Subject: Six-axis arm for gear handling cells

We build small industrial robots and sell them through integrators. They want a compact, enclosed six-axis arm, supplied with a gripper and a vision sensor, to move machined gears beside people. Our cabinet watches speeds and zones, so the joints need not sense contact. We expect to build 1,000 a year.

The arm must carry 4.5 kg, tooling included, at 670 mm from the shoulder axis to the tool flange, with the load's centre up to 60 mm beyond the flange. From upright, the base must turn ±180°, the shoulder ±115°, the elbow ±125°, the forearm ±240°, the wrist ±105° and the hand ±240°. The base and shoulder must reach 360°/s and the last three axes 900°/s. Repeatability should be ±0.03 mm.

With its tooling it may weigh 60 kg. Arms stand side by side, so the foot may be 240 mm wide. Our tables have three M12 holes: two 152 mm apart, and one 180 mm ahead on the centre line. Two 6 mm pins stand 202 mm apart, 74 mm ahead of the rear pair.

Coolant mist and hosing down call for IP65. No cable or hose may hang outside between table and forearm. The cabinet's cable ends in a size 10 B plug (EN 175301-801), with 325 V motor phases and 24 V. The tool needs Ethernet, 24 V and 6 bar air. The tool flange is ISO 9409-1-31.5-4-M5.

When power fails, every axis must hold its load, and an operator must be able to free one axis at a time.

The first gears weigh up to 0.5 kg and are gripped in bores of 10 to 16 mm.

We turn, mill, grind, cut sheet and assemble in house. Around us are the usual foundries, forges, moulders, extruders, platers, gear cutters, harness makers and sellers of drives and bearings.

**Design reasoning**

**What each joint has to hold**

The shoulder is worst with the arm stretched out level. I estimate 10 kg for the upper arm, 7 for the elbow, 5 for the forearm and 1 for the tilting wrist. The moment is (4.5 × 0.73 + 10 × 0.20 + 7 × 0.33 + 5 × 0.50 + 1 × 0.62) × 9.81 = 105 N m. At the elbow it is (4.5 × 0.44 + 7 × 0.04 + 5 × 0.21 + 1 × 0.33) × 9.81 = 36 N m. The wrist sees (4.5 × 0.13 + 1 × 0.03) × 9.81 = 6.0 N m.

**An arm that folds past itself**

The reach splits into 290 mm of upper arm, 310 mm of forearm and 70 mm from wrist to flange. If both links lay in one plane, their bodies would collide at the 125° fold. With half widths of 70 and 59 mm, they overlap for (59 + 70 cos 55°) / sin 55° = 121 mm from the joint, and both castings would have to be notched there. So the upper arm lies to one side, from 118.5 mm off the base axis outward. The forearm's skin reaches 80 mm, or 90 mm when rolled corner-on, so it passes with 28 mm to spare.

**Hollow drives, with the harness down the middle**

A solid motor and gearbox would send the harness round a 119 mm housing. Half a turn would then pay out π × 119 / 2 = 187 mm of cable inside the closed column. Axes 1 to 4 instead use hollow cartridges: frameless motor, strain-wave gear, crossed roller bearing, brake and encoder round a cable tube that turns with the output. On axes 1 to 3 the harness twists on the axis.

| Axis | Motor × ratio × 70 % | Gear rated / peak | Need |
|---|---|---|---|
| 1, 2 | 2.9 × 80 × 0.7 = 162 N m | 153 / 395 | 105 |
| 3 | 1.24 × 80 × 0.7 = 69 N m | 44 / 96 | 36 |
| 4 | 0.54 × 50 × 0.7 = 19 N m | 20 / 65 | 6.0 |

At its set 435°/s, axis 1 turns its motor at 435 / 6 × 80 = 5,800 rpm, so the gears run in oil. Axis 4 can point any way. Its chamber is filled to five sixths, and a ring groove takes the air.

The brakes sit on the motor shafts, where the gear multiplies them: 3.2 × 80 = 256 N m at the shoulder and 1.4 × 80 = 112 N m at the elbow, before friction. A selector and a button on the rear plate free one brake at a time. The brakes need 24 V to open, so the arm comes with a battery pack for power cuts. With the cabinet switched off, the pack's plug takes the place of the cabinet's and feeds only the base board's 24 V. One brake draws 7 W and the board up to 6 W, so 24 V × 2 Ah = 48 W h last 48 / 13 = 3.7 hours.

**A wrist too narrow for those drives**

The axis 4 cartridge is 110 mm long from output face to encoder. The whole wrist is 116 mm wide and needs a 44 mm slot for the tilting body, so a second such cartridge cannot lie across it. Both wrist motors lie in the forearm, and 3 mm pitch belts bring their power to axis 5. One belt drives a 50:1 reducer in the cheek. The other drives a cross shaft, a mitre pair and a 50:1 reducer behind the flange. The reducers come last, so play in belts and mitres is divided by 50.

Axis 5 gives 0.4 × 50 × 0.7 = 14 N m. Axis 6 has a 40:28 belt stage, which makes 35:1 overall and 9.8 N m. As the second belt crosses axis 5, tilting also turns the flange by a fiftieth of the angle, and the controller takes that out.

The fork is milled from 6061, with the slot cut last so that the cheeks are bored while stiff. The motors sit on bare aluminium plates that slide to tension the belts and lead heat into the fork.

**Stopping a base that turns right round**

Axes 1 to 3 have hard stops 1° past their ranges. A lug milled on the gear housing meets a block of 5052 aluminium in the next casting. On axis 1 a fixed lug and block could not allow ±180°, so the lug pushes a loose drag ring that has slack between two blocks.

Peak torque on the first two axes presses with 395 / 0.0675 = 5.9 kN. The block is weakest beside its screw, where 61 mm² yields at 61 × 193 = 11.8 kN. A crash crushes the block, which is then renewed.

**Castings and seals**

The five links and three covers are sand cast in A356. The links are hollow, curved shapes that need cores, and 1,000 sets a year is few for steel dies. The upper arm is a closed box under its cover, because an open tray would twist. Steel rings spread the output screws' load over the aluminium. The elbow's cover bosses are thick and would freeze last and turn porous, so the foundry sets iron chills against them in the mould.

Lip seals close the turning joints, with dust lips on axes 1 to 4. Gaskets 1 mm thick, squeezed to 0.85 mm, close the covers, and an O-ring closes the wrist joint. A relief valve vents the shell if an air hose leaks inside.

**Cables and hoses**

Everything enters at the rear plate, and the tool's lines come out again on the forearm's belly, where two valves sit. Axis 1 has 670 mm of free harness, which is 180 / 0.67 = 269°/m if the twist spreads evenly. Axis 4 turns too far for that, so a sleeved coil winds and unwinds on a drum behind its drive.

**Gripper and sensor**

The bought gripper presses with 140 N. At a friction of 0.15 and a safety of 3 it holds 140 × 0.15 / 3 / 9.81 = 0.7 kg. The finger tips span 9 mm closed and 18 mm open. The sensor's bracket is one-sided, to clear the forearm when the wrist tilts.

**Building and repair**

Each cartridge is assembled, filled and tested alone, then screwed into its casting. The next casting goes onto its output and is screwed down through its cover opening or, on the forearm, its open end. The wrist slides into the forearm motors first. Then the harness is threaded, tied and plugged, and the covers close. The harness has no plugs at the joints, so changing a cartridge means drawing it back. I accept that to keep connectors out of the narrow bores.

**Against the brief**

- Payload and reach: met. 290 + 310 + 70 = 670 mm, and every axis holds the load within its rated torque (6.0 of 13 N m on axis 5). The torque to accelerate it must still be worked out.
- Ranges: met by the joints of the bare arm, at ±180, ±127.5, ±142.5, ±270, −121 to +132.5 and ±270°. The forearm's full ±240° is missed until its cable coil is caged and tested, as the coil may bend sharply past about −190°. With the sensor fitted, the hand must first turn the box aside before the wrist tilts right back. That stays open until the bracket changes or the buyer agrees.
- Speed: to be tested. Set speeds are 410°/s or more on the first two axes and 995°/s or more on the last three.
- Repeatability and IP65: to be tested.
- Mass: met, 53 kg of 60 with tooling. Foot: met, 216 mm of 240.
- Table, cabinet plug and tool flange: met, with screw holes 152 mm apart and 180 ahead, pins 202 apart and 74 ahead, a 10 B socket, and four M5 on 31.5 mm.
- Tool supplies: met, by two Ethernet pairs, 24 V and a 6 bar hose. No line hangs outside before the forearm.
- Holding: met by calculation; the weakest of axes 4 to 6 has 0.5 × 35 = 17.5 N m against 6.0. Release: met, from the cabinet's 24 V or, in a full power cut, from the battery pack for 3.7 hours. The pack must hang charged beside the arm, or someone pinned by the arm stays pinned.
- Gears: bore range met. The grip is 0.7 kg by calculation, but at oily metal's usual friction of 0.1 only 0.48 of the 0.5 kg needed. The tips need a rougher face, to be tested on oily gears.
- Volume: the processes suit 1,000 a year; not costed.
- Beside people: open until the stopping distances for the cabinet's zones are measured.

Weak spots:

- The coil of axis 4 may flex to a radius of 18 mm, or as little as 8 mm with small changes in how it lies, where 20 is usual. Before release a round cage must keep its loosened turns at 20 mm or more, which may widen the elbow. It needs a cycle test over the whole range.
- If the straight stretch in a bore takes all the twist, it could reach 180 / 0.157 = 1,150°/m on axis 1, 810 on axis 2 and 1,270 on axis 3, against the hose's 450. Before release the ties or loops must change until the measured twist stays below that.
- Near the wrist's limits the outside loop bends tighter than a data cable should. It must be led wider.
- Axes 4 to 6 are limited by software alone. The cabinet must be shown to stop them before a cable pulls tight.
- A full-speed crash on axis 3 also costs its gear, and the brake can't hold the forearm through a broken gear. A lower top speed for the elbow, which the brief leaves open, and a softer and longer crush block must together spare the gear before release. The block may take some or all of the elbow's spare 17.5°.
- Motor 6 may run about 31 K above the fork. With the fork's own heat added, its encoder's limit must be checked.

None of the changes called for above is in the model yet: it still has, for example, the axis 4 coil without a cage and the elbow's present top speed and crush block. The battery pack is bought and hangs beside the arm; it is neither drawn nor in the model's list of pieces, and must be added to the order.

design.py (build123d, millimetres) builds the pieces and their assembly, and ends with product, the parts list, where each made piece names the folder of its shop programs. Its other words: bodies: what moves as one, the first standing still; joins: how the copies of a body hold; joints: a tree, each at 0 in the pose drawn; stops: copies that meet at the end of a range; couples: gears, screws, belts and cables; followers: pushed along until they touch; order: each copy with the way it comes from, and how far; show: about six seconds of the product at work; stands: false if it is held, hung or bolted down; mounted: what a wall, door or bench holds; yearly: how many are made in a year; spec: the ratings, loads, sizes and flows of such a product; drives: what moves each axis; tools: tool points with their payload; harnesses: wires and cables with their ends, holds and runs, cut to length. Part 1 of 5:

FILE: design.py
"""Enclosed six-axis arm, 4.5 kg at 670 mm, with a vision sensor and a parallel gripper.

Each link is drawn with the arm pointing straight up: x forward, y toward the upper arm, z along the link.
"""
import math
from collections import defaultdict, namedtuple
from dataclasses import dataclass
from functools import cache

from build123d import *


# ---------------------------------------------------------------- axes
SHOULDER_Z, ARM_L, SIDE_STEP, FOREARM_L, FLANGE_L = 375, 290, 20, 310, 70
BASE_TURN = 192
POSE = (78.5, 40, 108, 15, -38, -90)
RANGES = ((-180, 180), (-127.5, 127.5), (-142.5, 142.5), (-270, 270), (-121, 132.5), (-270, 270))
SPEEDS = (435, 410, 540, 995, 1065, 1445)
GAP = 1.5  # between two castings that turn on each other
BASE_TOP, SHOULDER_FACE, ELBOW_NECK = 174, 117, 99
SHOULDER_FOOT, ARM_FACE, FOREARM_ROOT = BASE_TOP + GAP, SHOULDER_FACE + GAP, ELBOW_NECK + GAP
ELBOW_FACE = SHOULDER_FACE - SIDE_STEP

# ---------------------------------------------------------------- skin
COLUMN_R = 88
COLUMN = ((0, 20), (105, 20), (105, 23), (97, 30), (94, 42), (90.5, 146), (88.5, 151), (COLUMN_R, BASE_TOP), (0, BASE_TOP))
FOOT_R, FOOT_H, FOOT_GRIP, EAR_R = 108, 26, 14, 16
FOOT_HOLES = ((-74, 76), (-74, -76), (106, 0))
PAD_X, PAD_W, PAD_TOP = -80, 113, 148  # the flat that takes the connector plate
RATING_PLATE = (108, 28, 44, 126)  # bearing of its first edge, the angle that it spans, its lower and upper edge
BARREL_R, FOOT_LUG = 84, (30, 26, 13)
SLANT = Plane((0, 0, SHOULDER_Z), (1, 0, 0), (0, -1, 1))  # the shoulder cover's seat
SLANT_R = COLUMN_R * math.sqrt(2)
# Rows of the shallow flute under that seat: z on the axis, slope, radius
SHOULDER_FLUTE = ((341, 36, COLUMN_R + 0.5), (346, 36, COLUMN_R - 2), (373, 45, COLUMN_R + 0.5))
# Rows of the shoulder cover: height, half width, half length; its side and its crown meet in a crease
SHOULDER_SIDE = ((0, COLUMN_R, SLANT_R), (15, 86, 111), (30, 82, 96))
SHOULDER_CROWN = (SHOULDER_SIDE[-1], (41, 67, 77), (50, 44, 50), (55, 18, 20))
ARM_ROOT_R, ARM_TIP_R, ARM_WIDEST, ARM_SPLIT = 86, 70, 124, 148
# Rows of the arm cover: y and radius at axis 2, y and radius at axis 3
ARM_DOME = ((ARM_SPLIT, 84.5, ARM_SPLIT, 68.5), (171, 83, 158, 64), (191, 77, 169, 55), (205, 65, 181, 43), (212, 48, 191, 29), (214, 30, 195, 16))
# Facets of the elbow: bearing from +x toward +z, lean toward +y, distance from the crossing of axes 3 and 4
ELBOW_FACETS = (
    (172, 3, 85), (158, 0, 82), (100, 0, 82), (80, 0, 82), (42, 0, 74), (0, 0, 72), (-46, 0, 78), (-86, 4, 84), (-94, 4, 84),
    (176, 22, 91), (116, 52, 70), (64, 52, 70), (-100, 22, 90), (-80, 22, 90), (-42, 24, 82), (0, 24, 80), (180, 80, 72), (0, 80, 72),
    (174, -36, 103), (150, -42, 95), (95, -52, 88), (25, -55, 68), (18, -64, 70), (-22, -76, 79), (-73, -76, 91), (-98, -32, 107), (170, -80, 88))
ELBOW_EDGE_R, ELBOW_SPLIT, ELBOW_BARREL_R, NECK_R = 15, -49, 68.5, 56
# Rows of the neck: z, half height, half width, and how far its middle lies off axis 4, clear of the cover's seat
NECK_ROWS = ((40, 57, 53, 6), (82, 56.5, 52.3, 4.3), (92, NECK_R, NECK_R, 0), (ELBOW_NECK, NECK_R, NECK_R, 0))
BARREL_BLEND, NECK_BLEND = 8, 6
WRIST_SEAM = 253
# Rows of the forearm: z, half height, half width, fullness (2 is round)
FOREARM_ROWS = ((FOREARM_ROOT, 56, 56, 2), (126, 59, 59, 2), (151, 58, 59, 2.1), (177, 55, 59, 2.5), (202, 52, 60, 3.5), (228, 50, 60, 5.2), (WRIST_SEAM, 48.5, 59, 8))
CHEEK_R, SLOT_HALF, FORK_HALF, WRIST_HALF, COLLAR_HALF, COLLAR_R = 39, 22, 45, 58, 48, 12
FORK_SEAM = WRIST_SEAM - FOREARM_L

# ---------------------------------------------------------------- fits and standard parts
LEAD_IN, SLIP, PRESS, TIGHT, SNUG = 0.4, 0.04, 0.04, 0.01, 0.007  # TIGHT: under a bearing ring that turns; SNUG: the same, to 10 across
CLOSE, SHIM_T = 0.016, 0.5  # CLOSE: play of a ground pilot that centres a reducer
CARTRIDGE_PLAY = 0.08  # of a gear housing in its casting; it takes up the scatter of the dowel's distance from the pilot
EDGE_BREAK = 0.3  # cut edges that a hand meets are broken so far on the machine; the breaks are not drawn
GASKET_T, GASKET_GAP, SPOT = 1, 0.85, 1.5  # SPOT: depth of a spot face in a cast wall
PITCH = {2.5: 0.45, 3: 0.5, 4: 0.7, 5: 0.8, 6: 1, 8: 1.25, 10: 1.5, 12: 1}  # M12 x 1 is the panel thread
CLEAR = {2.5: 2.9, 3: 3.4, 4: 4.5, 5: 5.5, 6: 6.6, 8: 9, 12: 13.5}
CAP_HEAD = {2.5: (4.5, 2), 3: (5.5, 2.5), 4: (7, 3), 5: (8.5, 4), 6: (10, 5), 8: (13, 6), 12: (18, 10)}  # ISO 4762: diameter, key
BUTTON_HEAD = {3: (5.7, 1.65, 2), 4: (7.6, 2.2, 2.5), 5: (9.5, 2.75, 3)}  # ISO 7380: diameter, height, key
# Ball bearings have C3 clearance, as their inner rings sit tight and run warmer than their housings
BALL_BEARINGS = {"684": (4, 9, 4), "688": (8, 16, 5), "695": (5, 13, 4), "698": (8, 19, 6), "6805": (25, 37, 7), "6806": (30, 42, 7), "6808": (40, 52, 7)}
SEAL_W, TUBE_SEAL_W, O_RING = 4, 3, 2
RACEWAY = 0.4  # how deep the balls of a bearing run in its inner ring
WAVE_GAP, WAVE_FREE = 1, 1.4  # the wave washers that preload the rotor bearings
PLUG_HEAD, PLUG_THREAD, PLUG_WAY, PLUG_SUNK = (8, 3), 3.5, 8.5, 3.5  # an M5 oil plug is tightened on its sealing ring, at the floor of a counterbore

# A machined feature. The plane lies on the face that the tool enters, and looks at the tool.
# kind: drill, tap, ream, sink (flat bottom), bore (milled) or seat (finished, with a lead-in); above: cleared over the plane too.
Hole = namedtuple("Hole", "kind plane points d depth through above", defaults=(False, 0))
Pocket = namedtuple("Pocket", "plane at w h r depth above", defaults=(0,))
Groove = namedtuple("Groove", "plane pcd w half depth")  # an arc with round ends, half degrees to each side of the plane's x; 180 is a ring
# A turned piece: z of its first end, then (diameter, z where that ends) outside and inside.
Turned = namedtuple("Turned", "start outer inner", defaults=((),))
CENTRE = ((0, 0),)


def circle_of(pcd, count, start=0):
    return tuple((pcd / 2 * math.cos(a), pcd / 2 * math.sin(a)) for a in (math.radians(start + 360 * k / count) for k in range(count)))


def corners(x, y):
    return ((x, y), (-x, y), (-x, -y), (x, -y))


def level(z, way=1):
    """The plane at height z that looks up (way 1) or down."""
    return Plane((0, 0, z), (1, 0, 0), (0, 0, way))


def across(y=0, z=0, way=1):
    """The plane square to a link's y that looks along +y (way 1) or -y; its x is the link's x."""
    return Plane((0, y, z), (1, 0, 0), (0, way, 0))


def cheek(side, y=0):
    """The plane y out from the wrist's middle toward +y (side 1) or -y, which looks outward; its y points to the forearm."""
    return Plane((0, side * y, 0), (side, 0, 0), (0, side, 0))


def radial(r, angle, z=0):
    """The plane r out from the z axis that looks outward."""
    return Plane(Rot(0, 0, angle) * Plane((r, 0, z), (0, 1, 0), (1, 0, 0)).location)


# ---------------------------------------------------------------- motors
@dataclass(frozen=True)
class Motor:
    """A frameless motor with brake and encoder. z = 0 is its housing's front face, and it lies below that.

    The rear bearing locates the rotor both ways: its outer ring lies between the end shield's lip and the brake's spigot,
    its inner ring between a shoulder and a retaining ring. The front bearing floats against a wave washer.
    """
    name: str
    stator_d: float
    stack: float
    winding: float  # height of the end turns
    stack_top: float
    rotor_d: float
    rotor_bore: float
    bearing: str
    bearing_top: float
    bearing_gap: float  # from the stack to the rear bearing
    wave: tuple  # the washer's thickness and waves
    groove: tuple  # for the retaining ring: diameter, width
    seal_d: float
    brake_d: float
    brake_l: float
    brake_pcd: float
    brake_m: float
    brake_torque: float
    torque: float
    amps: float
    grams: tuple  # stator, rotor, brake, encoder

    journal = property(lambda m: BALL_BEARINGS[m.bearing][0])
    bearing_d = property(lambda m: BALL_BEARINGS[m.bearing][1])
    bearing_w = property(lambda m: BALL_BEARINGS[m.bearing][2])
    seat_d = property(lambda m: m.journal + (TIGHT if m.journal > 10 else SNUG))
    collar_d = property(lambda m: max(m.rotor_bore + 2, m.bearing_d - 2))  # stops the magnets, and shields them from the front bearing's grease
    hub_d = property(lambda m: m.journal - 1)  # the shaft ends, which carry a flat
    stub_d = property(lambda m: m.journal - 3)  # a hollow shaft's front end; the wave generator is pressed on it, up to a ground shoulder
    stack_end = property(lambda m: m.stack_top - m.stack)
    rear_bearing = property(lambda m: m.stack_end - m.bearing_gap - m.bearing_w)
    shield = property(lambda m: m.stack_end - 7.5)
    shield_top = property(lambda m: m.rear_bearing + m.bearing_w + SHIELD_LIP)
    brake = property(lambda m: min(m.shield - SHIELD_T, m.rear_bearing - 1.5))
    encoder = property(lambda m: m.brake - m.brake_l)
    back = property(lambda m: m.encoder - ENCODER_L)
    brake_points = property(lambda m: circle_of(m.brake_pcd, 3, 60))
    # Mouths of the three sockets, which all look along +x
    power_socket = property(lambda m: (m.stator_d / 2 + 7, 0, m.shield + 5))
    brake_socket = property(lambda m: (m.brake_d / 2 + 3, 0, m.encoder + 4))
    encoder_socket = property(lambda m: (m.brake_d / 2 + 2, 0, m.back + 4))


SHIELD_T, SHIELD_LIP, ENCODER_L, SHAFT_FLAT, POWER_BLOCK = 5.5, 1, 8, 0.8, 9
STUB_START, STUB_PRESS, STUB_FLAT = 1, 0.025, 0.5
MOTOR_85 = Motor("85", 85, 26, 6.5, -13.5, 61, 52, "6806", -5, 2, (0.55, 5), (29, 0.7), 37, 68, 16, 60, 3, 3.2, 2.9, 5.5, (500, 170, 380, 60))
MOTOR_69 = Motor("69", 69, 18, 6.5, -13.5, 49, 42, "6805", -5, 2, (0.45, 5), (24, 0.7), 32, 56, 13, 49, 3, 1.4, 1.24, 3, (255, 75, 200, 40))
MOTOR_50 = Motor("50", 50, 14, 4.5, -17.5, 36, 30, "6805", -5, 6.5, (0.45, 5), (24, 0.7), 32, 50, 12, 43, 3, 0.6, 0.54, 1.6, (105, 30, 130, 30))
MOTOR_38 = Motor("38", 38, 25, 4, -8, 22, 12, "688", 2, 6.5, (0.2, 3), (7.5, 0.5), 10, 38, 17, 29, 2.5, 0.5, 0.4, 1.25, (130, 44, 100, 20))


# ---------------------------------------------------------------- drives of axes 1 to 4
@dataclass(frozen=True)
class Drive:
    """A hollow strain-wave cartridge. z = 0 is its output face."""
    name: str
    gear: str
    ratio: int
    motor: Motor
    bearing_d: float  # crossed roller bearing
    ring_d: float  # its inner ring, which is the output
    ring_w: float
    tube_d: float
    out_pcd: float
    out_m: int
    out_l: int
    cup_d: float  # flexspline
    cup_l: float
    cup_pcd: float
    cup_m: int
    spline_d: float  # circular spline
    spline_w: float
    seal_floor: float  # of the tube seal in the wave generator, over the motor's face; the generator's seat reaches up to it
    tie_pcd: float  # the screws that draw the cartridge together
    tie_m: int
    tie_l: int
    body_d: float  # gear housing
    flange_d: float
    flange_t: float
    flange_pcd: float
    flange_m: int
    flange_l: int
    seat: float  # from the output face to the fixed link's face
    seal_d: float
    seal_w: float
    wall: float  # of the moving link, under its screws
    oil: tuple  # the drain port and the level port: angle, z
    rated: float
    peak: float
    grams: tuple  # output bearing, gear set
    stop: tuple = ()  # length of the lug; width of a buffer, and its length between centres
    cup_screw: str = "Screw"
    tail: float = 3  # of the cable tube, behind the encoder
    dip_way: bool = False  # the second oil port draws from behind the circular spline
    air_room: tuple = ()  # a ring groove in the motor's face: diameter, width, depth

    motor_z = property(lambda d: -d.ring_w - d.cup_l)
    skirt = property(lambda d: d.motor_z + d.motor.shield + POWER_BLOCK + 4)  # the gear housing sleeves the motor down to its socket
    slip = property(lambda d: 2 * SLIP if d.body_d > 80 else SLIP)
    track_d = property(lambda d: d.tube_d - 0.1)  # of the cable tube, under that seal
    earth_point = property(lambda d: (0, -(d.motor.brake_d + d.shield_d) / 4))
    outer_end = property(lambda d: -d.ring_w - 1.5)
    back = property(lambda d: d.motor_z + d.motor.back)
    out_points = property(lambda d: circle_of(d.out_pcd, 8, 22.5))
    out_dowel = property(lambda d: ((d.out_pcd / 2 + 2, 0),))
    cup_points = property(lambda d: circle_of(d.cup_pcd, 8))
    tie_points = property(lambda d: circle_of(d.tie_pcd, 8, 22.5))
    flange_points = property(lambda d: circle_of(d.flange_pcd, 8, 22.5))
    flange_dowel = property(lambda d: ((0, d.flange_pcd / 2),))
    shield_d = property(lambda d: d.spline_d - 3)
    shield_points = property(lambda d: circle_of(d.motor.stator_d + 7, 4, 45))
    tube_top = property(lambda d: d.wall + SCREW_RING_T)
    tube_bore = property(lambda d: d.tube_d - 2.5)
    heads = property(lambda d: d.flange_t + d.flange_m + 1.5 - d.seat)  # the moving link's ceiling over the flange screws
    housing_top = property(lambda d: max(d.outer_end + 8, d.flange_t - d.seat + 2))
    dip_points = property(lambda d: circle_of(d.tie_pcd, 1, d.oil[1][0]) * d.dip_way)
    stop_pcd = property(lambda d: d.body_d + LUG_END_D)
    lug_top = property(lambda d: d.heads + BUFFER_T - STOP_GAP)
    lug_half = property(lambda d: d.spanned((d.stop[0] + LUG_END_D) / 2))  # from the lug's middle to the centre of a hollow end

    def spanned(self, chord):
        """The angle that a chord spans on the circle of the stops."""
        return 2 * math.degrees(math.asin(chord / self.stop_pcd))


OUTER_TOP, PILOT, CUP_BOSS, DOWEL_D, BUSH_GRIP, SCREW_RING_T, LINER_T = -3.5, 2, 3, 4, 2.4, 3, 0.5
# Hard stops of axes 1 to 3: a lug, milled from the solid of the gear housing, meets a buffer OVERRUN degrees past the controller's range
# A buffer is ductile aluminium, and its head beds in the end of a groove in the moving link. It bears the drive's peak torque;
# a crash crushes it, which stops the loaded arm from its top speed, and it is then renewed
LUG_END_D, STOP_WAY, STOP_GAP, OVERRUN = 16, 12, 0.7, 1
BUFFER_HEAD, BUFFER_T, BUFFER_GRIP = STOP_WAY - 0.2, 8, 5.5
# Axis 1 makes a whole turn, so its lug pushes the lobe of a ring that has slack between the shoulder's buffers: bore, outside, thickness; half the lobe's angle
DRAG_RING, DRAG_LOBE = (112.4, 122.4, 15), 6
DRIVE_32 = Drive("32", "cup type 32-80", 80, MOTOR_85, bearing_d=112, ring_d=72, ring_w=20, tube_d=23, out_pcd=55, out_m=8, out_l=30, cup_d=82, cup_l=42, cup_pcd=40, cup_m=8,
                 spline_d=110, spline_w=14, seal_floor=12, tie_pcd=100, tie_m=5, tie_l=65, body_d=119, flange_d=145, flange_t=9, flange_pcd=132, flange_m=6, flange_l=25,
                 seat=30, seal_d=160, seal_w=7, wall=12, oil=((0, -40), (45, -40)), rated=153, peak=395, grams=(1250, 890), stop=(20, 8, 30), dip_way=True)
DRIVE_25 = Drive("25", "flat cup type 25-80", 80, MOTOR_69, bearing_d=85, ring_d=56, ring_w=16, tube_d=18, out_pcd=42, out_m=6, out_l=20, cup_d=64, cup_l=17, cup_pcd=30, cup_m=5,
                 spline_d=85, spline_w=7, seal_floor=7.3, tie_pcd=75, tie_m=4, tie_l=35, body_d=92, flange_d=115, flange_t=8, flange_pcd=103, flange_m=5, flange_l=20,
                 seat=53, seal_d=127, seal_w=6, wall=8, oil=((0, -22), (45, -22)), rated=44, peak=96, grams=(560, 240), stop=(10, 7, 13.5), cup_screw="Button screw")
# Axis 4 points every way, so its chamber is filled to five sixths. Nose down, the air gathers in the air room, and teeth and wave generator stay under oil
DRIVE_20 = Drive("20", "cup type 20-50", 50, MOTOR_50, bearing_d=70, ring_d=45, ring_w=14, tube_d=18, out_pcd=34, out_m=5, out_l=20, cup_d=51, cup_l=29, cup_pcd=26, cup_m=4,
                 spline_d=70, spline_w=7.5, seal_floor=12, tie_pcd=62, tie_m=3, tie_l=45, body_d=77, flange_d=95, flange_t=7, flange_pcd=86, flange_m=4, flange_l=16,
                 seat=16, seal_d=104, seal_w=5, wall=8, oil=((180, -24), (225, -24)), rated=20, peak=65, grams=(330, 280), tail=25.5, air_room=(48.5, 8, 9.5))
DRIVES = (DRIVE_32, DRIVE_32, DRIVE_25, DRIVE_20)
# Each output face in its fixed link (x is where the sockets look) and in its moving link
FIXED = (Plane((0, 0, BASE_TOP + DRIVE_32.seat), (0, -1, 0), (0, 0, 1)), Plane((0, SHOULDER_FACE + DRIVE_32.seat, SHOULDER_Z), (0, 0, -1), (0, 1, 0)),
         Plane((0, ARM_FACE - DRIVE_25.seat, ARM_L), (0, 0, -1), (0, -1, 0)), Plane((0, 0, ELBOW_NECK + DRIVE_20.seat), (-1, 0, 0), (0, 0, 1)))
MOVING = (level(BASE_TOP + DRIVE_32.seat), across(SHOULDER_FACE + DRIVE_32.seat), across(ARM_FACE - DRIVE_25.seat - SIDE_STEP, 0, -1), level(ELBOW_NECK + DRIVE_20.seat))

# ---------------------------------------------------------------- inside the links
BASE_ROOM_D, BASE_DECK, BASE_ROOM_REAR = 158, 138, -68
BOTTOM_D, BOTTOM_T, BOTTOM_SEAT, BOTTOM_SCREWS = 188, 8, 9.5, circle_of(174, 6, 30)
REAR = Plane((PAD_X, 0, 88), (0, -1, 0), (-1, 0, 0))
REAR_PLATE, REAR_WINDOW, PLATE_T = (98, 114, 6), (74, 88, 9), 4
REAR_SCREWS = (*corners(43, 51), (43, 0), (-43, 0))
# The main socket is a heavy-duty bulkhead housing of size 10 B (EN 175301-801): flange, body and panel cut-out
SOCKET_AT, SOCKET_FLANGE, SOCKET_SIZE, SOCKET_CUT, SOCKET_HOLES = (12, 6), (43.5, 93, 4), (43, 73, 27), (35, 65, 3), corners(16, 41.5)
SOCKET_SCREWS = tuple((SOCKET_AT[0] + x, SOCKET_AT[1] + y) for x, y in SOCKET_HOLES)
INSERTS, INSERT_BACK = ((SOCKET_AT[0], SOCKET_AT[1] + 9), (SOCKET_AT[0], SOCKET_AT[1] - 15)), -3  # motors, signals
PANEL = {"user": (-26, 34), "selector": (-26, 17), "button": (-26, 0), "relief": (-26, -17), "air": (-26, -34)}
EARTH_AT, LOCK_WASHER_T = (-13.5, -25.5), 0.8
BOARD_SIZE, BOARD_AT, BOARD_SCREWS, STANDOFF_L, STANDOFF_STUD = (64, 92, 1.6), (22, 0), corners(28, 42), 8, 6
# The board's connectors: place, and net of each pin
AXIS_NUMBERS = range(1, 7)
BOARD_PLUGS = {"J1": ((22, -20), ("+24V", "GND", "+24VF", "BRAKES", "VALVE1", "VALVE2", *(f"D{k}{line}" for k in AXIS_NUMBERS for line in "AB"), "GND", "SCREEN")),
               "J2": ((-21, -22), tuple(net for k in AXIS_NUMBERS for net in ("+5V", "GND", f"D{k}A", f"D{k}B", "SCREEN"))),
               "J3": ((-21, 24), tuple(net for load in (*(f"BRAKE{k}" for k in AXIS_NUMBERS), "VALVE1", "VALVE2") for net in (load, "GND"))),
               "J4": ((24, 24), (*(f"BRAKE{k}" for k in AXIS_NUMBERS), "+24VF"))}
SHOULDER_WALL, SHOULDER_DECK, SHOULDER_RIM = 11, 35, 14
SHOULDER_ROOM = ((-3, 72, 101), (12, 71, 97), (24, 69, 88), (34, 61, 73), (41, 48, 56), (46, 32, 36), (49, 16, 18))
SHOULDER_MOUTH, SHOULDER_SCREWS = (72, 100), corners(42, 94)
# The upper arm is a closed box under its cover: floor, a shelf inside the rim, and a raised deck from the hub to the motor's well
ARM_FLOOR, ARM_SHELF, ARM_DECK, ARM_WALL, DECK_WALL, BOSS_D = 127, 146, 166, 10, 6, 14
DECK_ENDS = ((58, 42), (49, 266))  # half width, z
ARM_WELL, WELL_FLOOR, WELL_START, BOX_END = 96, 134, 208, 244
CORE_HOLES, CORE_HOLE_D = ((0, -92), (21, -146), (-21, -146)), 24
ARM_ROOM = ((145, 76, 145, 61), (168, 74, 155, 57), (186, 68, 165, 50), (197, 58, 176.5, 39.5), (203, 44, 186, 27), (205, 28, 190, 15))
ARM_SCREWS = tuple((s * x, -z) for s in (1, -1) for x, z in ((44, -64), (73, 75), (63.5, 190), (39, 337)))
ELBOW_WALL, ELBOW_DECK, ELBOW_SCREWS = 7, 66, ((-78, -2), (-45, -76), (45, -18), (0, 66))
ELBOW_WEB = 30  # the wall leans away from the third screw's boss, so a web as wide and as deep as the boss ties them
FOREARM_WALL, FOREARM_DECK, FOREARM_MOUTH, MOUTH_DEPTH = 7, 16, (54, 108, 9), 50
BELLY = Plane((45, 0, 181), (0, 1, 0), (1, 0, 0))
BELLY_PLATE, BELLY_WINDOW, BELLY_RIM = (76, 108, 10), (54, 88, 7), 10
BELLY_SCREWS = corners(32, 38)
VALVE_AT, VALVE_SIZE, VALVE_SCREWS = (0, 16), (50, 24, 17), ((-21, 16), (21, 16))
VALVE_PORTS = tuple((x, VALVE_AT[1] + y) for x, y in corners(7, 6))
TOOL_SOCKETS, BELLY_EARTH, EXHAUST = {"Data socket": (-9, -33), "Tool socket": (9, -33)}, (-20, -16), (17, 23.5)
EARTH_LUG, EARTH_LUG_W = Plane((BELLY.origin.X - BELLY_RIM - 1, 21, 144), (0, 1, 0), (1, 0, 0)), 12  # cast on inside the window, for the forearm's own earth screw
SIDE_SADDLE = Plane((20, -57.2, 244), (0, 0, 1), (0, -1, 0))
STRAP_W, STRAP_T, STRAP_FOOT = 12, 2.5, 8
POSTS = {"Base": 52, "Shoulder": 62, "Elbow": 79, "Forearm": 28}  # heights
TIE_EYE_D, TIE_EYE = 6, 9  # a tie goes through this hole, so far under a post's tip, and over the tip
# Seats of the harness brackets; x points from the screw to the upright
BASE_POST = Plane((-44, 0, MOTOR_85.brake), (-1, 0, 0), (0, 0, -1))  # on the end shield of motor 1
POST_SEAT = Plane((0, -48, MOVING[0].origin.Z + DRIVE_32.wall + SPOT), (0, -1, 0), (0, 0, 1))
ARM_SEATS = tuple(Plane((0, ARM_DECK + 1, z), (0, 0, 1), (0, 1, 0)) for z in (120, 176))
ELBOW_SEAT = Plane((-53, MOVING[2].origin.Y - DRIVE_25.wall, 0), (-1, 0, 0), (0, -1, 0))
GUARD_SEAT = Plane((-52, ELBOW_SEAT.origin.Y, -19), (0, 0, -1), (0, -1, 0))
FOREARM_POST = Plane((0, -30, MOVING[3].origin.Z + DRIVE_20.wall), (0, -1, 0), (0, 0, 1))
# A drum on the tail of axis 4's cable tube turns with the forearm. The harness comes out of its window, is tied to it,
# and lies round it in a loose coil that winds and unwinds
DRUM_D, DRUM_BORE, DRUM_FLANGE_D, DRUM_TOP, DRUM_HUB, DRUM_FLANGE, DRUM_TIP = 32, 27, 54, -9, -17.5, -68, -70
DRUM_WINDOW, DRUM_WINDOW_DEPTH, DRUM_TIE = 21, 13, 265
# A guard across the elbow keeps the coil between itself and the back wall, and holds the coil's fixed end
GUARD_T, GUARD_FOOT, GUARD_FOOT_W, GUARD_H, GUARD_SCREWS, GUARD_EYE = 2, 12, 24, 84, ((0, -6), (0, 6)), 22
GUARD_OUTLINE = ((12, 0), (12, 5), (100, 5), (100, 60), (80, GUARD_H), (14, GUARD_H), (14, 68), (-12, 52), (-12, 0))


# ---------------------------------------------------------------- drives of axes 5 and 6
# Each ends in a strain-wave reducer of 50:1, which has no backlash; belts and mitre gears carry only the motor's torque.
@dataclass(frozen=True)
class Belt:
    """An HTD 3M stage from a motor that lies across the forearm to a pulley on axis 5."""
    number: int
    side: int
    teeth: int  # of the motor's pulley
    length: int
    centres: float
    plate: float  # from the wrist's middle to the motor's face
    driven: str  # the kind of pulley on axis 5

    pulley = property(lambda b: b.plate + PULLEY_AT)
    motor_at = property(lambda b: (0, b.centres))


WRIST_RATIO, BELT_PITCH, BELT_W, BELT_BACK, PULLEY_TEETH, PULLEY_W, PULLEY_AT = 50, 3, 6, 1.2, 28, 8, 5.5
BELTS = (Belt(5, -1, 28, 264, 90, 39.5, "Plain pulley"), Belt(6, 1, 40, 375, 136.4, 34, "Pulley"))
MOTOR_SQUARE, MOTOR_BOSS, MOTOR_SCREWS = 42, (20, 4), corners(17, 17)
# The motor plates slide to tension the belts. They are bare aluminium, and lead the heat of motor and brake into the fork
MOUNT_W, MOUNT_T, MOUNT_START, MOUNT_SCREWS, MOUNT_SLIDE, WASHER_T = 51, 5, 39, ((21, 45), (-21, 45)), 1.5, 0.8
# Each cheek has a closed rim for its cover's gasket, and the collar a closed face for the O-ring in the forearm; plate and belt pass through a window in it
FORK_RIM, CHEEK_OPENING, OPENING_END, COLLAR_LIP, WINDOW_W = 54.2, 71.4, 50, 4, MOUNT_W + 3.6
BELT_WAY, BELT_WAY_Y, COVER_EDGE, SEAL_WASHER_T = 38, 54.5, 2, 1
SEAM_CORD, SEAM_GROOVE, SEAM_OUT = 1.5, (2, 1.15), 1.8  # SEAM_OUT: from the forearm's mouth to the groove's middle
SLOT_FLOOR = ((-60, -62), (-28, -43), (9, -43), (30.5, -56), (30.5, FORK_SEAM), (60, FORK_SEAM))
FORK_SCREWS, FORK_DOWELS, COLLAR_T = corners(43.2, 33), ((-35, 27), (-35, -27)), 10
DOWEL_SLOT = (DOWEL_D + SLIP / 2, 6, 1.6)  # the first dowel places the fork; the second only clocks it, in a slot along their line
TILT_R, TILT_HALF, TILT_NECK = 28, 21.5, 25
# Axis 5, measured from the wrist's middle toward -y: a flat cup reducer of size 20
HUB_D, HUB_FOOT, HUB_PILOTS, HUB_SEAL, HUB_BEARING_Y, BUSH_D, BUSH_SEAT = 30, 14, (12, 16), 37, 19.5, 52, (23, 27.5)
TILT_CUP_Y, TILT_BOSS, TILT_CUP_D, TILT_SPLINE_D, TILT_SPLINE, TILT_PCD, CAP_CORD = 27, 2, 51, 70, (35, 41), 62, 1
HUB_SCREWS = tuple(p for p in circle_of(23, 12, 15) if abs(p[0]) > 5)
TILT_SCREWS, CAP_PLUGS, INPUT_BEARINGS = circle_of(TILT_PCD, 8), circle_of(42, 2), (22, 36)
CAP_SCREWS, CHEEK_SCREWS = circle_of(TILT_PCD, 8, 22.5)[4::3], ((31, 42), (-31, 42))  # of each wrist cover
CAP_RECESS = (33, 0.8)  # under the pulley, which so runs clear of the gear cap
# The cross shaft, toward +y
TRUNNION_D, TRUNNION_SEAL, TRUNNION_NOSE, MAIN_BEARING_Y, TRUNNION_GRIP = 40, 47, 24, 27, 30
TRUNNION_SCREWS = tuple(p for p in circle_of(31, 8) if abs(p[0]) > 1)
CROSS_BEARINGS, CROSS_SEAL_Y, SMALL_SEAL = (15, 32), 27, (8, 14, 3)
MITRE_MODULE, MITRE_Z, MITRE_W, BACKLASH, MITRE_BORE, MITRE_HUB, MITRE_PIN, MITRE_END = 0.8, 20, 3.7, 0.03, 6, 12, 12, 14.5
COILED_PIN = (2.2, 1.4)  # ISO 8750, 2 mm: outside and bore before it is driven into a mitre gear and its shaft
# Axis 6, measured from axis 5: a cup reducer of size 14, and a crossed roller bearing
ROLL_SPLINE, ROLL_PILOTS, ROLL_CUP_D, ROLL_BOSS, ROLL_CORNER_D, NOSE_SCREWS = (TILT_NECK, 33), (39, 40), 36, 3, 58, corners(17.5, 17.5)
ROLL_SPIGOT, ROLL_DOWEL = 3, ((19, 12),)  # the spigot centres the circular spline on the tilting body, the pin clocks it
SPINDLE_BEARING, SPINDLE_BEARING_Z, SPINDLE_END, SPINDLE_SCREWS, ROLL_REAR = (20, 36, 8), 48.5, 50, circle_of(15, 6), -14
NOSE_FLANGE, NOSE_D, NOSE_END, NOSE_SEAL = 40, 42.6, 62, (25, 32)
FLANGE_D, FLANGE_T, FLANGE_BORE, FLANGE_PCD = 40, 7, 20, 31.5  # ISO 9409-1-31.5-4-M5
FLANGE_SCREWS, FLANGE_PIN = circle_of(FLANGE_PCD, 4, 45), circle_of(FLANGE_PCD, 1)

# ---------------------------------------------------------------- tool
TOOL_TURN = 120  # on the flange, so that its cable loop winds alike both ways
TOOL_SCREWS, TOOL_PIN = circle_of(FLANGE_PCD, 4, 45 - TOOL_TURN), circle_of(FLANGE_PCD, 1, -TOOL_TURN)
TOOL_D, BRACKET_T, ADAPTER_END, SENSOR_END, PLATE_END, GRIPPER_END = 58, 4, 50, 74, 80, 112
NECK_END, TOOL_GRIP, BRACKET_ARM_W = 25, 29, 22  # the neck and the one-sided arm clear the forearm at both ends of axis 5
SENSOR_SCREWS, PLATE_SCREWS, GRIPPER_SCREWS = circle_of(47, 4), corners(18, 10), ((0, 16), (0, -16))
BOX_AT, BOX_SIZE, BOX_CAP = (-86, -8), (41, 52, 34), 13
BOX_SCREWS = ((BOX_AT[0], BOX_AT[1] - 14), (BOX_AT[0], BOX_AT[1] + 14))
BOX_SOCKETS = tuple((BOX_AT[0] + x, BOX_AT[1] + BOX_SIZE[1] / 2 + BOX_CAP + 6, BRACKET_T + BOX_SIZE[2] / 2) for x in (-5, 12))
GRIPPER_W, GRIPPER_L, RAIL_L, JAW_AT, JAW_STROKE = 24, 52, 66, 15, 5
FINGER_SIZE, FINGER_TIP, FINGER_SCREWS, FINGER_HEEL_R = (13, 28, 14), (7, 3.5, 10), ((0, -4), (0, 4)), 5
FITTINGS = tuple(Plane((-GRIPPER_W / 2, y, 91), (0, 1, -tip), (-1, 0, 0)) for y, tip in ((-16, 0), (5, 0.2)))
SADDLE_TURN = 45
TOOL_SADDLE = Plane(Rot(0, 0, -SADDLE_TURN) * across(TOOL_D / 2 - 2, 36).location)


# ================================================================ outer bodies
def ring_of(profile, plane=Plane.XY):
    """The solid that a profile of (radius, height) sweeps about the plane's normal."""
    outline = Wire.make_polygon([plane.from_local_coords((r, 0, z)) for r, z in profile])
    return Solid.revolve(Face(outline), 360, Axis(plane.origin, plane.z_dir))


def rod(d, z0, z1, plane=Plane.XY, at=(0, 0)):
    return Solid.make_cylinder(d / 2, z1 - z0, Plane(plane.from_local_coords((*at, z0)), plane.x_dir, plane.z_dir))


def belt_line(circles):
    """The wire that lies taut round circles (x, y, radius), given anticlockwise."""
    touch = []
    for (x0, y0, r0), (x1, y1, r1) in zip(circles, circles[1:] + circles[:1]):
        touch.append(math.atan2(y1 - y0, x1 - x0) - math.acos((r0 - r1) / math.hypot(x1 - x0, y1 - y0)))
    on = lambda c, a: (c[0] + c[2] * math.cos(a), c[1] + c[2] * math.sin(a))
    edges = []
    for k, c in enumerate(circles):
        come, go = touch[k - 1], touch[k]
        edges.append(Edge.make_three_point_arc(on(c, come), on(c, come + (go - come) % math.tau / 2), on(c, go)))
        edges.append(Edge.make_line(on(c, go), on(circles[(k + 1) % len(circles)], go)))
    return Wire(edges)


def foot_line(inset=0):
    left, right, front = FOOT_HOLES
    return belt_line([(*c, r - inset) for c, r in ((front, EAR_R), ((0, 0), FOOT_R), (left, EAR_R), (right, EAR_R), ((0, 0), FOOT_R))])


@cache
def base_skin():
    with BuildPart() as skin:
        add(ring_of(COLUMN, Plane.XY.rotated((0, 0, 180))))
        with BuildSketch():
            with Locations((PAD_X, 0)):
                Rectangle(60, PAD_W)
        extrude(amount=PAD_TOP, taper=1.1)
        split(bisect_by=Plane((-COLUMN_R - 4, 0, 0), z_dir=(1, 0, -0.02)))
        add(Solid.make_loft([foot_line(inset).moved(Pos(0, 0, z)) for z, inset in ((0, 0), (FOOT_H - 3, 1), (FOOT_H, 3))], ruled=True))
    return skin.part


def shoulder_flute():
    def section(z, slope, r):
        return Pos(0, 0, z) * Rot(slope, 0, 90) * Wire.make_ellipse(r / math.cos(math.radians(slope)), r)
    outside = Solid.make_loft([section(z, slope, r + 3) for z, slope, r in SHOULDER_FLUTE[::2]], ruled=True)
    return outside - Solid.make_loft([section(*row) for row in SHOULDER_FLUTE], ruled=True)


@cache
def shoulder_skin():
    with BuildPart() as skin:
        add(rod(2 * COLUMN_R, SHOULDER_FOOT, SHOULDER_Z + 100, Plane.XY.rotated((0, 0, -90))))
        add(shoulder_flute(), mode=Mode.SUBTRACT)
        add(rod(2 * BARREL_R, 0, SHOULDER_FACE, Plane((0, 0, SHOULDER_Z), (0, 0, 1), (0, 1, 0))))
        split(bisect_by=SLANT, keep=Keep.BOTTOM)
        w, h, proud = FOOT_LUG
        with BuildSketch(radial(COLUMN_R - 3, 180, SHOULDER_FOOT + h / 2 + 1)):
            RectangleRounded(w, h, 8)
        extrude(amount=proud + 3, taper=18)
    return skin.part


def oval_loft(rows):
    return Solid.make_loft([Wire.make_ellipse(b, a, Plane((0, 0, h), (0, 1, 0), (0, 0, 1))) for h, a, b in rows])


def shoulder_dome():
    return (oval_loft(SHOULDER_SIDE) + oval_loft(SHOULDER_CROWN)).solid()


def arm_line(y_root, r_root, y_tip, r_tip):
    """The upper arm's outline round axes 2 and 3."""
    run = Vector(0, y_tip - y_root, ARM_L)
    return Plane((0, y_root, 0), run, run.cross(Vector(1, 0, 0))) * belt_line([(0, 0, r_root), (run.length, 0, r_tip)])


def arm_slab(rows):
    """The arm's outline carried through rows of (y, inset)."""
    return Solid.make_loft([arm_line(y, ARM_ROOT_R - inset, y, ARM_TIP_R - inset) for y, inset in rows], ruled=True)


@cache
def arm_skin(stock=0):
    with BuildPart() as skin:
        add(arm_slab(((ARM_FACE - stock, 1.5 + 0.1 * stock), (ARM_WIDEST, 0), (ARM_SPLIT + stock, 1.5))))
    return skin.part


def arm_dome(rows=ARM_DOME):
    return Solid.make_loft([arm_line(*row) for row in rows])


@cache
def elbow_box(wall=0, cover=False):
    """The faceted body of the elbow and its cover, or the room inside it. On the cover the upright facets get draft from the seat."""
    facing = lambda bearing, lean: Vector(1, 0, 0).rotate(Axis.Z, lean).rotate(Axis.Y, -bearing)
    with BuildPart() as body:
        Box(400, 400, 400)
        for bearing, lean, distance in ELBOW_FACETS:
            normal = facing(bearing, lean)
            reach = (distance - ELBOW_EDGE_R - normal.Y * ELBOW_SPLIT) / math.cos(math.radians(lean))
            on_seat = facing(bearing, 0) * reach + Vector(0, ELBOW_SPLIT, 0)
            split(bisect_by=Plane(on_seat, z_dir=facing(bearing, -3) if cover and 0 <= lean < 5 else normal), keep=Keep.BOTTOM)
        offset(amount=ELBOW_EDGE_R - wall, kind=Kind.ARC)
    return body.part.solid()


@cache
def elbow_skin():
    with BuildPart() as skin:
        add(elbow_box())
        split(bisect_by=across(ELBOW_SPLIT), keep=Keep.TOP)
        add(rod(2 * ELBOW_BARREL_R, 0, ELBOW_FACE, across()))
        fillet(skin.edges(Select.NEW), BARREL_BLEND)
        add(Solid.make_loft([Wire.make_ellipse(a, b, Plane((0, y, z))) for z, a, b, y in NECK_ROWS], ruled=True))
        fillet(skin.edges(Select.NEW), NECK_BLEND)
    return skin.part


def oval(z, a, b, n):
    """A full oval round z, half sizes a along x and b along y, which leans in from the parting at x = 0."""
    points = []
    for k in range(48):
        c, s = math.cos(k * math.tau / 48), math.sin(k * math.tau / 48)
        reach = (abs(c) ** n + abs(s) ** n) ** (-1 / n)
        points.append((a * reach * c, (b - (n - 2) / 6 * abs(reach * c)) * reach * s, z))
    return Wire([Edge.make_spline(points, periodic=True, parameters=list(range(49)))])


@cache
def forearm_skin(rows=FOREARM_ROWS):
    return Solid.make_loft([oval(*row) for row in rows])


def cheek_outline():
    """The wrist seen along axis 5, its y along the forearm."""
    with BuildSketch() as outline:
        with BuildLine():
            ThreePointArc((CHEEK_R, 0), (0, CHEEK_R), (-CHEEK_R, 0))
            for s in (1, -1):
                FilletPolyline((s * CHEEK_R, 0), (s * CHEEK_R, -24), (s * COLLAR_HALF, FORK_SEAM + 7), (s * COLLAR_HALF, FORK_SEAM), radius=25)
            Line((-COLLAR_HALF, FORK_SEAM), (COLLAR_HALF, FORK_SEAM))
        make_face()
    return outline.sketch


# ================================================================ features
def turn(profile, plane=Plane.XY, mode=Mode.ADD):
    """Revolves a profile of (radius, height) about the plane's normal."""
    with BuildSketch(Plane(plane.origin, plane.x_dir, -plane.y_dir)) as section:
        Polygon(*profile, align=None)
    revolve(section.sketch, Axis(plane.origin, plane.z_dir), mode=mode)


def flank(start, steps, way, lead=LEAD_IN):
    """One side of a turned piece as (radius, z), outside (way 1) or inside, with a lead-in on each edge that stands out."""
    points, z0 = [], start
    for k, (d, z1) in enumerate(steps):
        rise = [way * (d - steps[n][0]) / 2 if 0 <= n < len(steps) else lead for n in (k - 1, k + 1)]
        low, high = (min(max(r, 0), lead, (z1 - z0) / 2) * (d > 0) for r in rise)
        points += [(d / 2 - way * low, z0), (d / 2, z0 + low), (d / 2, z1 - high), (d / 2 - way * high, z1)]
        z0 = z1
    return [p for k, p in enumerate(points) if k == 0 or math.dist(p, points[k - 1]) > 1e-6]


def turn_steps(piece, lead=LEAD_IN):
    inner = piece.inner or ((0, piece.outer[-1][1]),)
    turn(flank(piece.start, piece.outer, 1, lead) + flank(piece.start, inner, -1, lead)[::-1])


def drilled_depth(hole):
    """How deep the drill's full diameter goes under a blind thread or reamed hole."""
    return hole.depth + (3 * PITCH[hole.d] if hole.kind == "tap" else 1)


def core_d(hole):
    return hole.d - (PITCH[hole.d] if hole.kind == "tap" else 0.2)


def machine(*features):
    """Cuts holes, pockets and grooves."""
    for f in features:
        if isinstance(f, Groove) and f.half == 180:
            tube(f.pcd + f.w, f.pcd - f.w, -f.depth, 0, f.plane, Mode.SUBTRACT)
            continue
        if isinstance(f, Groove):
            with BuildSketch(f.plane) as arc:
                SlotArc(Edge.make_circle(f.pcd / 2, start_angle=-f.half, end_angle=f.half), f.w)
            extrude(arc.sketch, f.depth, dir=-f.plane.z_dir, mode=Mode.SUBTRACT)
            continue
        if isinstance(f, Pocket):
            slab(f.w, f.h, -f.depth, f.above, f.at, f.r, f.plane, Mode.SUBTRACT)
            continue
        r = f.d / 2
        side = [(r + LEAD_IN, f.above + 0.01), (r + LEAD_IN, 0), (r, -LEAD_IN), (r, -f.depth)] if f.kind == "seat" else [(r, f.above), (r, -f.depth)]
        if f.kind in ("tap", "ream") and not f.through:
            side += [(core_d(f) / 2, -f.depth), (core_d(f) / 2, -drilled_depth(f))]
        cutter = ring_of([(0, side[0][1]), *side, (0, side[-1][1])])
        add([cutter.moved(f.plane.location * Pos(x, y)) for x, y in f.points], mode=Mode.SUBTRACT)


def slab(w, h, z0, z1, at=(0, 0), r=0, plane=Plane.XY, mode=Mode.ADD):
    """Extrudes a rectangle with corner radius r."""
    with BuildSketch(plane.offset(z0)) as outline:
        with Locations(at):
            RectangleRounded(w, h, r) if r else Rectangle(w, h)
    extrude(outline.sketch, z1 - z0, mode=mode)


def hexagon(flats, z0, z1, plane=Plane.XY, mode=Mode.ADD):
    with BuildSketch(plane.offset(z0)) as outline:
        RegularPolygon(flats / 2, 6, major_radius=False)
    extrude(outline.sketch, z1 - z0, mode=mode)


def clearance(plane, points, m, depth):
    return Hole("drill", plane, points, CLEAR[m], depth, True)


def sunk(plane, points, m, depth, above):
    """Holes for cap screws whose heads bear on the plane."""
    return [Hole("sink", plane, points, {2.5: 5, 3: 6, 4: 8, 5: 10}[m], 0, above=above), clearance(plane, points, m, depth)]


def flipped(plane, z=0):
    """The plane z along this one's normal that looks the other way."""
    return Plane(plane.offset(z).origin, plane.x_dir, -plane.z_dir)


def mirrored(points):
    return tuple((x, -y) for x, y in points)


def drive_seat(axis, depth):
    """What a fixed link has for its cartridge: pilot bore, screw ring and dowel."""
    d, face = DRIVES[axis], FIXED[axis].offset(-DRIVES[axis].seat)
    return [Hole("seat", face, CENTRE, d.body_d, depth), Hole("tap", face, d.flange_points, d.flange_m, d.flange_l - d.flange_t + 1.5), Hole("ream", face, d.flange_dowel, DOWEL_D, 5)]


def drag_slack():
    """How far the drag ring turns each way in the shoulder."""
    return RANGES[0][1] + OVERRUN - 180 + DRIVE_32.lug_half + DRAG_LOBE


def ceiling(axis, z):
    """The plane at z in a moving link that looks at the cartridge; its x points to the middle of the stop's travel."""
    return Plane(MOVING[axis].offset(z).origin, FIXED[axis].x_dir * (1 if axis == 0 else -1), -MOVING[axis].z_dir)


def stop_groove(axis):
    """The groove in which the lug runs, or on axis 1 the drag ring's lobe. A buffer lies in each end."""
    d = DRIVES[axis]
    _, width, length = d.stop
    if axis == 0:
        z, nose = d.heads + BUFFER_T, drag_slack() + DRAG_LOBE + d.spanned((LUG_END_D + width) / 2)
    else:
        z, nose = d.heads, RANGES[axis][1] + OVERRUN + d.lug_half - d.spanned((LUG_END_D - width) / 2)
    return Groove(ceiling(axis, z), d.stop_pcd, STOP_WAY, nose + d.spanned(length), BUFFER_T)


def buffer_seats(axis):
    """On that groove's floor, under each buffer's screw; x points to the buffer's nose."""
    d, groove = DRIVES[axis], stop_groove(axis)
    return [Plane(groove.plane.location * Rot(0, 0, s * groove.half) * Pos(groove.pcd / 2, 0, -groove.depth) * Rot(0, 0, -s * (90 + d.spanned(d.stop[2]) / 2))) for s in (-1, 1)]


def output_seat(axis, cable_way=5):
    """What a moving link has toward its cartridge: seal bore, room for the housing, pilot, cable way, dowel, screw ring and the stop's groove."""
    d = DRIVES[axis]
    at = lambda z: flipped(MOVING[axis], z)
    mouth, heads = GAP - d.seat, d.heads + BUFFER_T * (axis == 0)
    flange_room, body_room = (max(d.flange_d + 3, d.stop_pcd + STOP_WAY + 1), d.body_d + 6) if d.stop else (d.flange_d + 3, d.body_d + 4)
    cuts = [Hole("seat", at(mouth), CENTRE, d.seal_d, d.seal_w), Hole("bore", at(mouth + d.seal_w), CENTRE, flange_room, heads - mouth - d.seal_w),
            Hole("bore", at(heads), CENTRE, body_room, -PILOT - heads), Hole("seat", at(-PILOT), CENTRE, d.ring_d, PILOT),
            Hole("bore", at(0), CENTRE, d.tube_d + cable_way, d.wall + 2), Hole("ream", at(0), d.out_dowel, DOWEL_D, 5), clearance(at(0), d.out_points, d.out_m, d.wall)]
    if d.stop:
        cuts += [stop_groove(axis), *(Hole("tap", seat, CENTRE, 3, 5.3) for seat in buffer_seats(axis))]
    if axis == 0:
        cuts.append(Groove(at(-PILOT), body_room - 8, 8, 180, heads + BUFFER_T + PILOT))  # for the drag ring
    return cuts


def plugged_way(plane, m, thread, depth):
    """A drilled way with the thread for a plug at its mouth."""
    return [Hole("drill", plane, CENTRE, round(m - PITCH[m] + 0.01, 1), depth, True), Hole("tap", plane, CENTRE, m, thread, True)]


def oil_ways(output_face, d, r):
    """Ways through a casting of radius r to a cartridge's two oil ports, for a key and then the nipple of an oil hose."""
    return [hole for angle, z in d.oil for hole in plugged_way(Plane(output_face.location * radial(r, angle, z).location), 10, 13.5, r - d.body_d / 2 + 1)]


def bracket_seat(plane, points=CENTRE, heel=0):
    return [Hole("sink", plane, tuple((x + heel, y) for x, y in points), 23, 0, above=SPOT + 1), Hole("tap", plane, points, 4, 7.5)]


def cone(d0, d1, z0, z1, plane=Plane.XY, at=(0, 0)):
    return Solid.make_cone(d0 / 2, d1 / 2, z1 - z0, Plane(plane.from_local_coords((*at, z0)), plane.x_dir, plane.z_dir))

def plate_outline(size, holes=(), windows=()):
    """A round or rounded plate with holes (points, diameter) and windows (centre, size)."""
    with BuildSketch() as outline:
        RectangleRounded(*size) if isinstance(size, tuple) else Circle(size / 2)
        for points, d in holes:
            with Locations(*points):
                Circle(d / 2, mode=Mode.SUBTRACT)
        for at, window in windows:
            with Locations(at):
                RectangleRounded(*window, mode=Mode.SUBTRACT)
    return outline.sketch


def flat_piece(outline, thickness, *features):
    with BuildPart() as piece:
        extrude(outline, thickness, dir=(0, 0, 1))
        machine(*features)
    return piece.part


# ================================================================ base
# The cartridge's screw holes are drilled on through the deck, for the screws that hold the casting on the mill
BASE_TOP_CUTS = [*drive_seat(0, BASE_TOP - BASE_DECK + 1), Hole("drill", level(BASE_TOP), DRIVE_32.flange_points, 5, BASE_TOP - BASE_DECK + 2, True)]
FOOT_SINKS, FOOT_WAYS = Hole("sink", level(FOOT_GRIP), FOOT_HOLES, 20, 0, above=28), clearance(level(FOOT_H), FOOT_HOLES, 12, FOOT_H)
BASE_FOOT_CUTS = [Hole("bore", level(0, -1), CENTRE, BOTTOM_D + 1, BOTTOM_SEAT), Hole("tap", level(BOTTOM_SEAT, -1), BOTTOM_SCREWS, 4, 9.5),
                  Hole("ream", level(0, -1), ((0, 101), (0, -101)), 6, 8)]  # for the table's locating pins
BASE_REAR_CUTS = [Pocket(REAR, (0, 0), *REAR_WINDOW, 18), Hole("tap", REAR, REAR_SCREWS, 4, 8), Pocket(REAR.offset(7), (0, FOOT_H / 2 - REAR.origin.Z), PAD_W + 3, FOOT_H + 24, 11, 0, 6)]
BASE_OIL_WAYS = oil_ways(FIXED[0], DRIVE_32, COLUMN_R + 3)


@cache
def base_room():
    with BuildPart() as room:
        add(rod(BASE_ROOM_D, -10, BASE_DECK))
        split(bisect_by=Plane.YZ.offset(BASE_ROOM_REAR))
        fillet(room.edges().group_by(Axis.Z)[-1], 6)
    return room.part


def make_base():
    with BuildPart() as base:
        add(base_skin())
        with BuildSketch(Plane.XZ):
            Polygon((PAD_X, FOOT_H), (PAD_X, PAD_TOP), (PAD_X - 30, PAD_TOP + 30), (PAD_X - 30, FOOT_H), align=None)
        extrude(amount=FOOT_R, both=True, mode=Mode.SUBTRACT)
        add(base_room(), mode=Mode.SUBTRACT)
        machine(*BASE_TOP_CUTS, FOOT_SINKS, FOOT_WAYS, *BASE_FOOT_CUTS, *BASE_REAR_CUTS, *BASE_OIL_WAYS)
    return base.part


BOARD_POSTS = tuple((BOARD_AT[0] + x, BOARD_AT[1] + y) for x, y in BOARD_SCREWS)
BOTTOM_HOLES = [Hole("tap", level(BOTTOM_T), BOARD_POSTS, 3, BOTTOM_T, True), clearance(level(BOTTOM_T), BOTTOM_SCREWS, 4, BOTTOM_T)]
BOTTOM_SINKS = Hole("sink", level(0, -1), BOTTOM_SCREWS, 10, BOTTOM_T - PLATE_T)
REAR_TAPS = [Hole("tap", level(PLATE_T), tuple(PANEL.values()), 12, PLATE_T, True), Hole("tap", level(PLATE_T), (*SOCKET_SCREWS, EARTH_AT), 4, PLATE_T, True)]


def bottom_outline(d, holes=()):
    """Round, with a flat that stays inside the foot's rear face."""
    return split(plate_outline(d, holes), Plane.YZ.offset(PAD_X - 6))


def make_bottom_plate():
    return flat_piece(bottom_outline(BOTTOM_D), BOTTOM_T, *BOTTOM_HOLES, BOTTOM_SINKS)


def make_bottom_gasket():
    return flat_piece(bottom_outline(BOTTOM_D - 1, [(BOTTOM_SCREWS, CLEAR[4]), (CENTRE, BASE_ROOM_D + 2)]), GASKET_T)


def rear_plate_outline():
    return plate_outline(REAR_PLATE, [(REAR_SCREWS, CLEAR[4])], [(SOCKET_AT, SOCKET_CUT)])


def make_rear_plate():
    return flat_piece(rear_plate_outline(), PLATE_T, *REAR_TAPS)


def make_rear_gasket():
    return flat_piece(plate_outline(REAR_PLATE, [(REAR_SCREWS, CLEAR[4])], [((0, 0), REAR_WINDOW)]), GASKET_T)


# ================================================================ shoulder
SHOULDER_HUB = MOVING[0].offset(DRIVE_32.wall)
SHOULDER_BACK_FACE = Hole("bore", SHOULDER_HUB, CENTRE, 70, 0, above=SPOT + 1)
SHOULDER_FOOT_CUTS = [*output_seat(0, 17), Hole("tap", flipped(POST_SEAT, -DRIVE_32.wall - PILOT - SPOT), CENTRE, 4, DRIVE_32.wall + PILOT + SPOT, True)]
SHOULDER_SIDE_CUTS = drive_seat(1, SHOULDER_DECK + 1)
SHOULDER_SLANT_CUTS = [Hole("tap", SLANT, SHOULDER_SCREWS, 4, 9.5)]
SHOULDER_OIL_WAYS = oil_ways(FIXED[1], DRIVE_32, BARREL_R)


@cache
def shoulder_room():
    with BuildPart() as room:
        r, floor = COLUMN_R - SHOULDER_WALL, SHOULDER_HUB.origin.Z + SPOT
        turn(((0, floor), (r - 20, floor), (r - 4, floor + 5), (r, floor + 10), (r, SHOULDER_Z + 90), (0, SHOULDER_Z + 90)), Plane.XY.rotated((0, 0, -90)))
        r, deck = BARREL_R - SHOULDER_WALL, SHOULDER_FACE - SHOULDER_DECK
        turn(((0, 0), (r, 0), (r, deck - 6), (r - 6, deck), (0, deck)), Plane((0, 0, SHOULDER_Z), (0, 0, 1), (0, 1, 0)))
        split(bisect_by=SLANT.offset(-SHOULDER_RIM), keep=Keep.BOTTOM)
        with BuildSketch(SLANT.offset(-SHOULDER_RIM - 1)):
            Ellipse(*SHOULDER_MOUTH)
        extrude(amount=SHOULDER_RIM + 6)
    return room.part


def make_shoulder():
    with BuildPart() as shoulder:
        add(shoulder_skin())
        add(shoulder_room(), mode=Mode.SUBTRACT)
        machine(*SHOULDER_FOOT_CUTS, SHOULDER_BACK_FACE, *SHOULDER_SIDE_CUTS, *SHOULDER_SLANT_CUTS, *SHOULDER_OIL_WAYS)
    return shoulder.part


COVER_GRIP = 7  # of a cast cover, under its screws


def cover_cuts(seat, points, grip, height, recess=8):
    return [clearance(flipped(seat), mirrored(points), 4, grip), Hole("sink", seat.offset(grip), points, recess, 0, above=height)]


SHOULDER_COVER_CUTS = cover_cuts(level(0), SHOULDER_SCREWS, COVER_GRIP, 22)


def make_shoulder_cover():
    with BuildPart() as cover:
        add(shoulder_dome())
        add(oval_loft(SHOULDER_ROOM), mode=Mode.SUBTRACT)
        machine(*SHOULDER_COVER_CUTS)
    return cover.part


def make_shoulder_gasket():
    with BuildSketch() as outline:
        Ellipse(COLUMN_R - 0.5, SLANT_R - 0.5)
        Ellipse(*SHOULDER_MOUTH, mode=Mode.SUBTRACT)
        with Locations(*SHOULDER_SCREWS):
            Circle(CLEAR[4] / 2, mode=Mode.SUBTRACT)
    return flat_piece(outline.sketch, GASKET_T)


# ================================================================ upper arm
TEST_PORT = Plane((59, ARM_FACE, 231), (1, 0, 0), (0, -1, 0))  # for the leak test of the shell
ARM_INNER_CUTS = [*output_seat(1), *drive_seat(2, WELL_FLOOR - ARM_FACE + 1), Hole("tap", TEST_PORT, CENTRE, 6, ARM_FLOOR + 3 - ARM_FACE, True)]
ARM_OUTER_CUTS = [Hole("tap", across(ARM_SPLIT), ARM_SCREWS, 4, 9.5), Hole("bore", MOVING[1].offset(DRIVE_32.wall + SPOT), CENTRE, 72, SPOT, above=10),
                  Hole("sink", across(ARM_SPLIT), ARM_SCREWS[::4], 20, 0, above=ARM_DECK - ARM_SPLIT),
                  *(hole for seat in ARM_SEATS for hole in (Hole("sink", seat, CENTRE, 20, 0, above=SPOT + 1), Hole("tap", seat, CENTRE, 3, DECK_WALL + 1, True)))]


def arm_deck(wall=0):
    """The raised part of the box, or the room under it."""
    (a, start), (b, end), foot = *DECK_ENDS, ARM_SHELF - DECK_WALL - 1
    with BuildPart() as deck:
        with BuildSketch(across(foot)) as plan:
            Polygon((a - wall, -start - wall), (wall - a, -start - wall), (wall - b, wall - end), (b - wall, wall - end), align=None)
            fillet(plan.vertices(), 22 - wall)
        extrude(amount=ARM_DECK - wall - foot, taper=8)
        fillet(deck.edges().group_by(Axis.Y)[-1], 9 - wall)
    return deck.part


def arm_well(wall=0):
    """The room round motor 3 and its plugs."""
    with BuildPart() as well:
        floor = ARM_FLOOR - 1 if wall else WELL_FLOOR
        add(cone(ARM_WELL + 3 * wall, ARM_WELL + 3 * wall + 3, floor, ARM_DECK + 1, across(0, ARM_L)))
        for width, y in ((50, floor), (26, ARM_FLOOR)):
            with BuildSketch(across(y, (WELL_START + ARM_L) / 2)):
                RectangleRounded(width + 2 * wall, ARM_L - WELL_START + 2 * wall + (width - 50) / 2, 10 + wall)
            extrude(amount=ARM_DECK + 1 - y, taper=-3)
    return well.part


def arm_bosses(stock=0):
    return [cone(BOSS_D - 1, BOSS_D - 2, ARM_FLOOR - 1, ARM_SPLIT + stock, across(), at) for at in ARM_SCREWS]


def arm_hub():
    """Over the cartridge of axis 2; a thick ring round the screws leads their moment into the deck."""
    seat, top = MOVING[1].origin.Y + DRIVE_32.wall + SPOT, ARM_DECK + 4
    return ring_of(((0, ARM_FLOOR - 1), (83, ARM_FLOOR - 1), (81, ARM_SPLIT - 0.5), (70.5, ARM_SPLIT - 0.5), (68.5, top - 7), (58, top), (40, top), (37, seat), (0, seat)), across())


@cache
def arm_casting(stock=0):
    with BuildPart() as arm:
        add(arm_skin(stock))
        add(arm_slab(((ARM_SHELF, ARM_WALL + 1), (ARM_SPLIT + 4, ARM_WALL))), mode=Mode.SUBTRACT)
        add([arm_hub(), arm_deck(), *arm_bosses(stock), *(cone(19, 16, -2, SPOT, seat) for seat in ARM_SEATS)])
        add(arm_well(), mode=Mode.SUBTRACT)
    return arm.part


def core_holes(print_l):
    return [cone(CORE_HOLE_D, CORE_HOLE_D - 0.08 * (DECK_WALL + 1 + print_l), ARM_DECK - DECK_WALL - 1, ARM_DECK + print_l, across(), at) for at in CORE_HOLES]
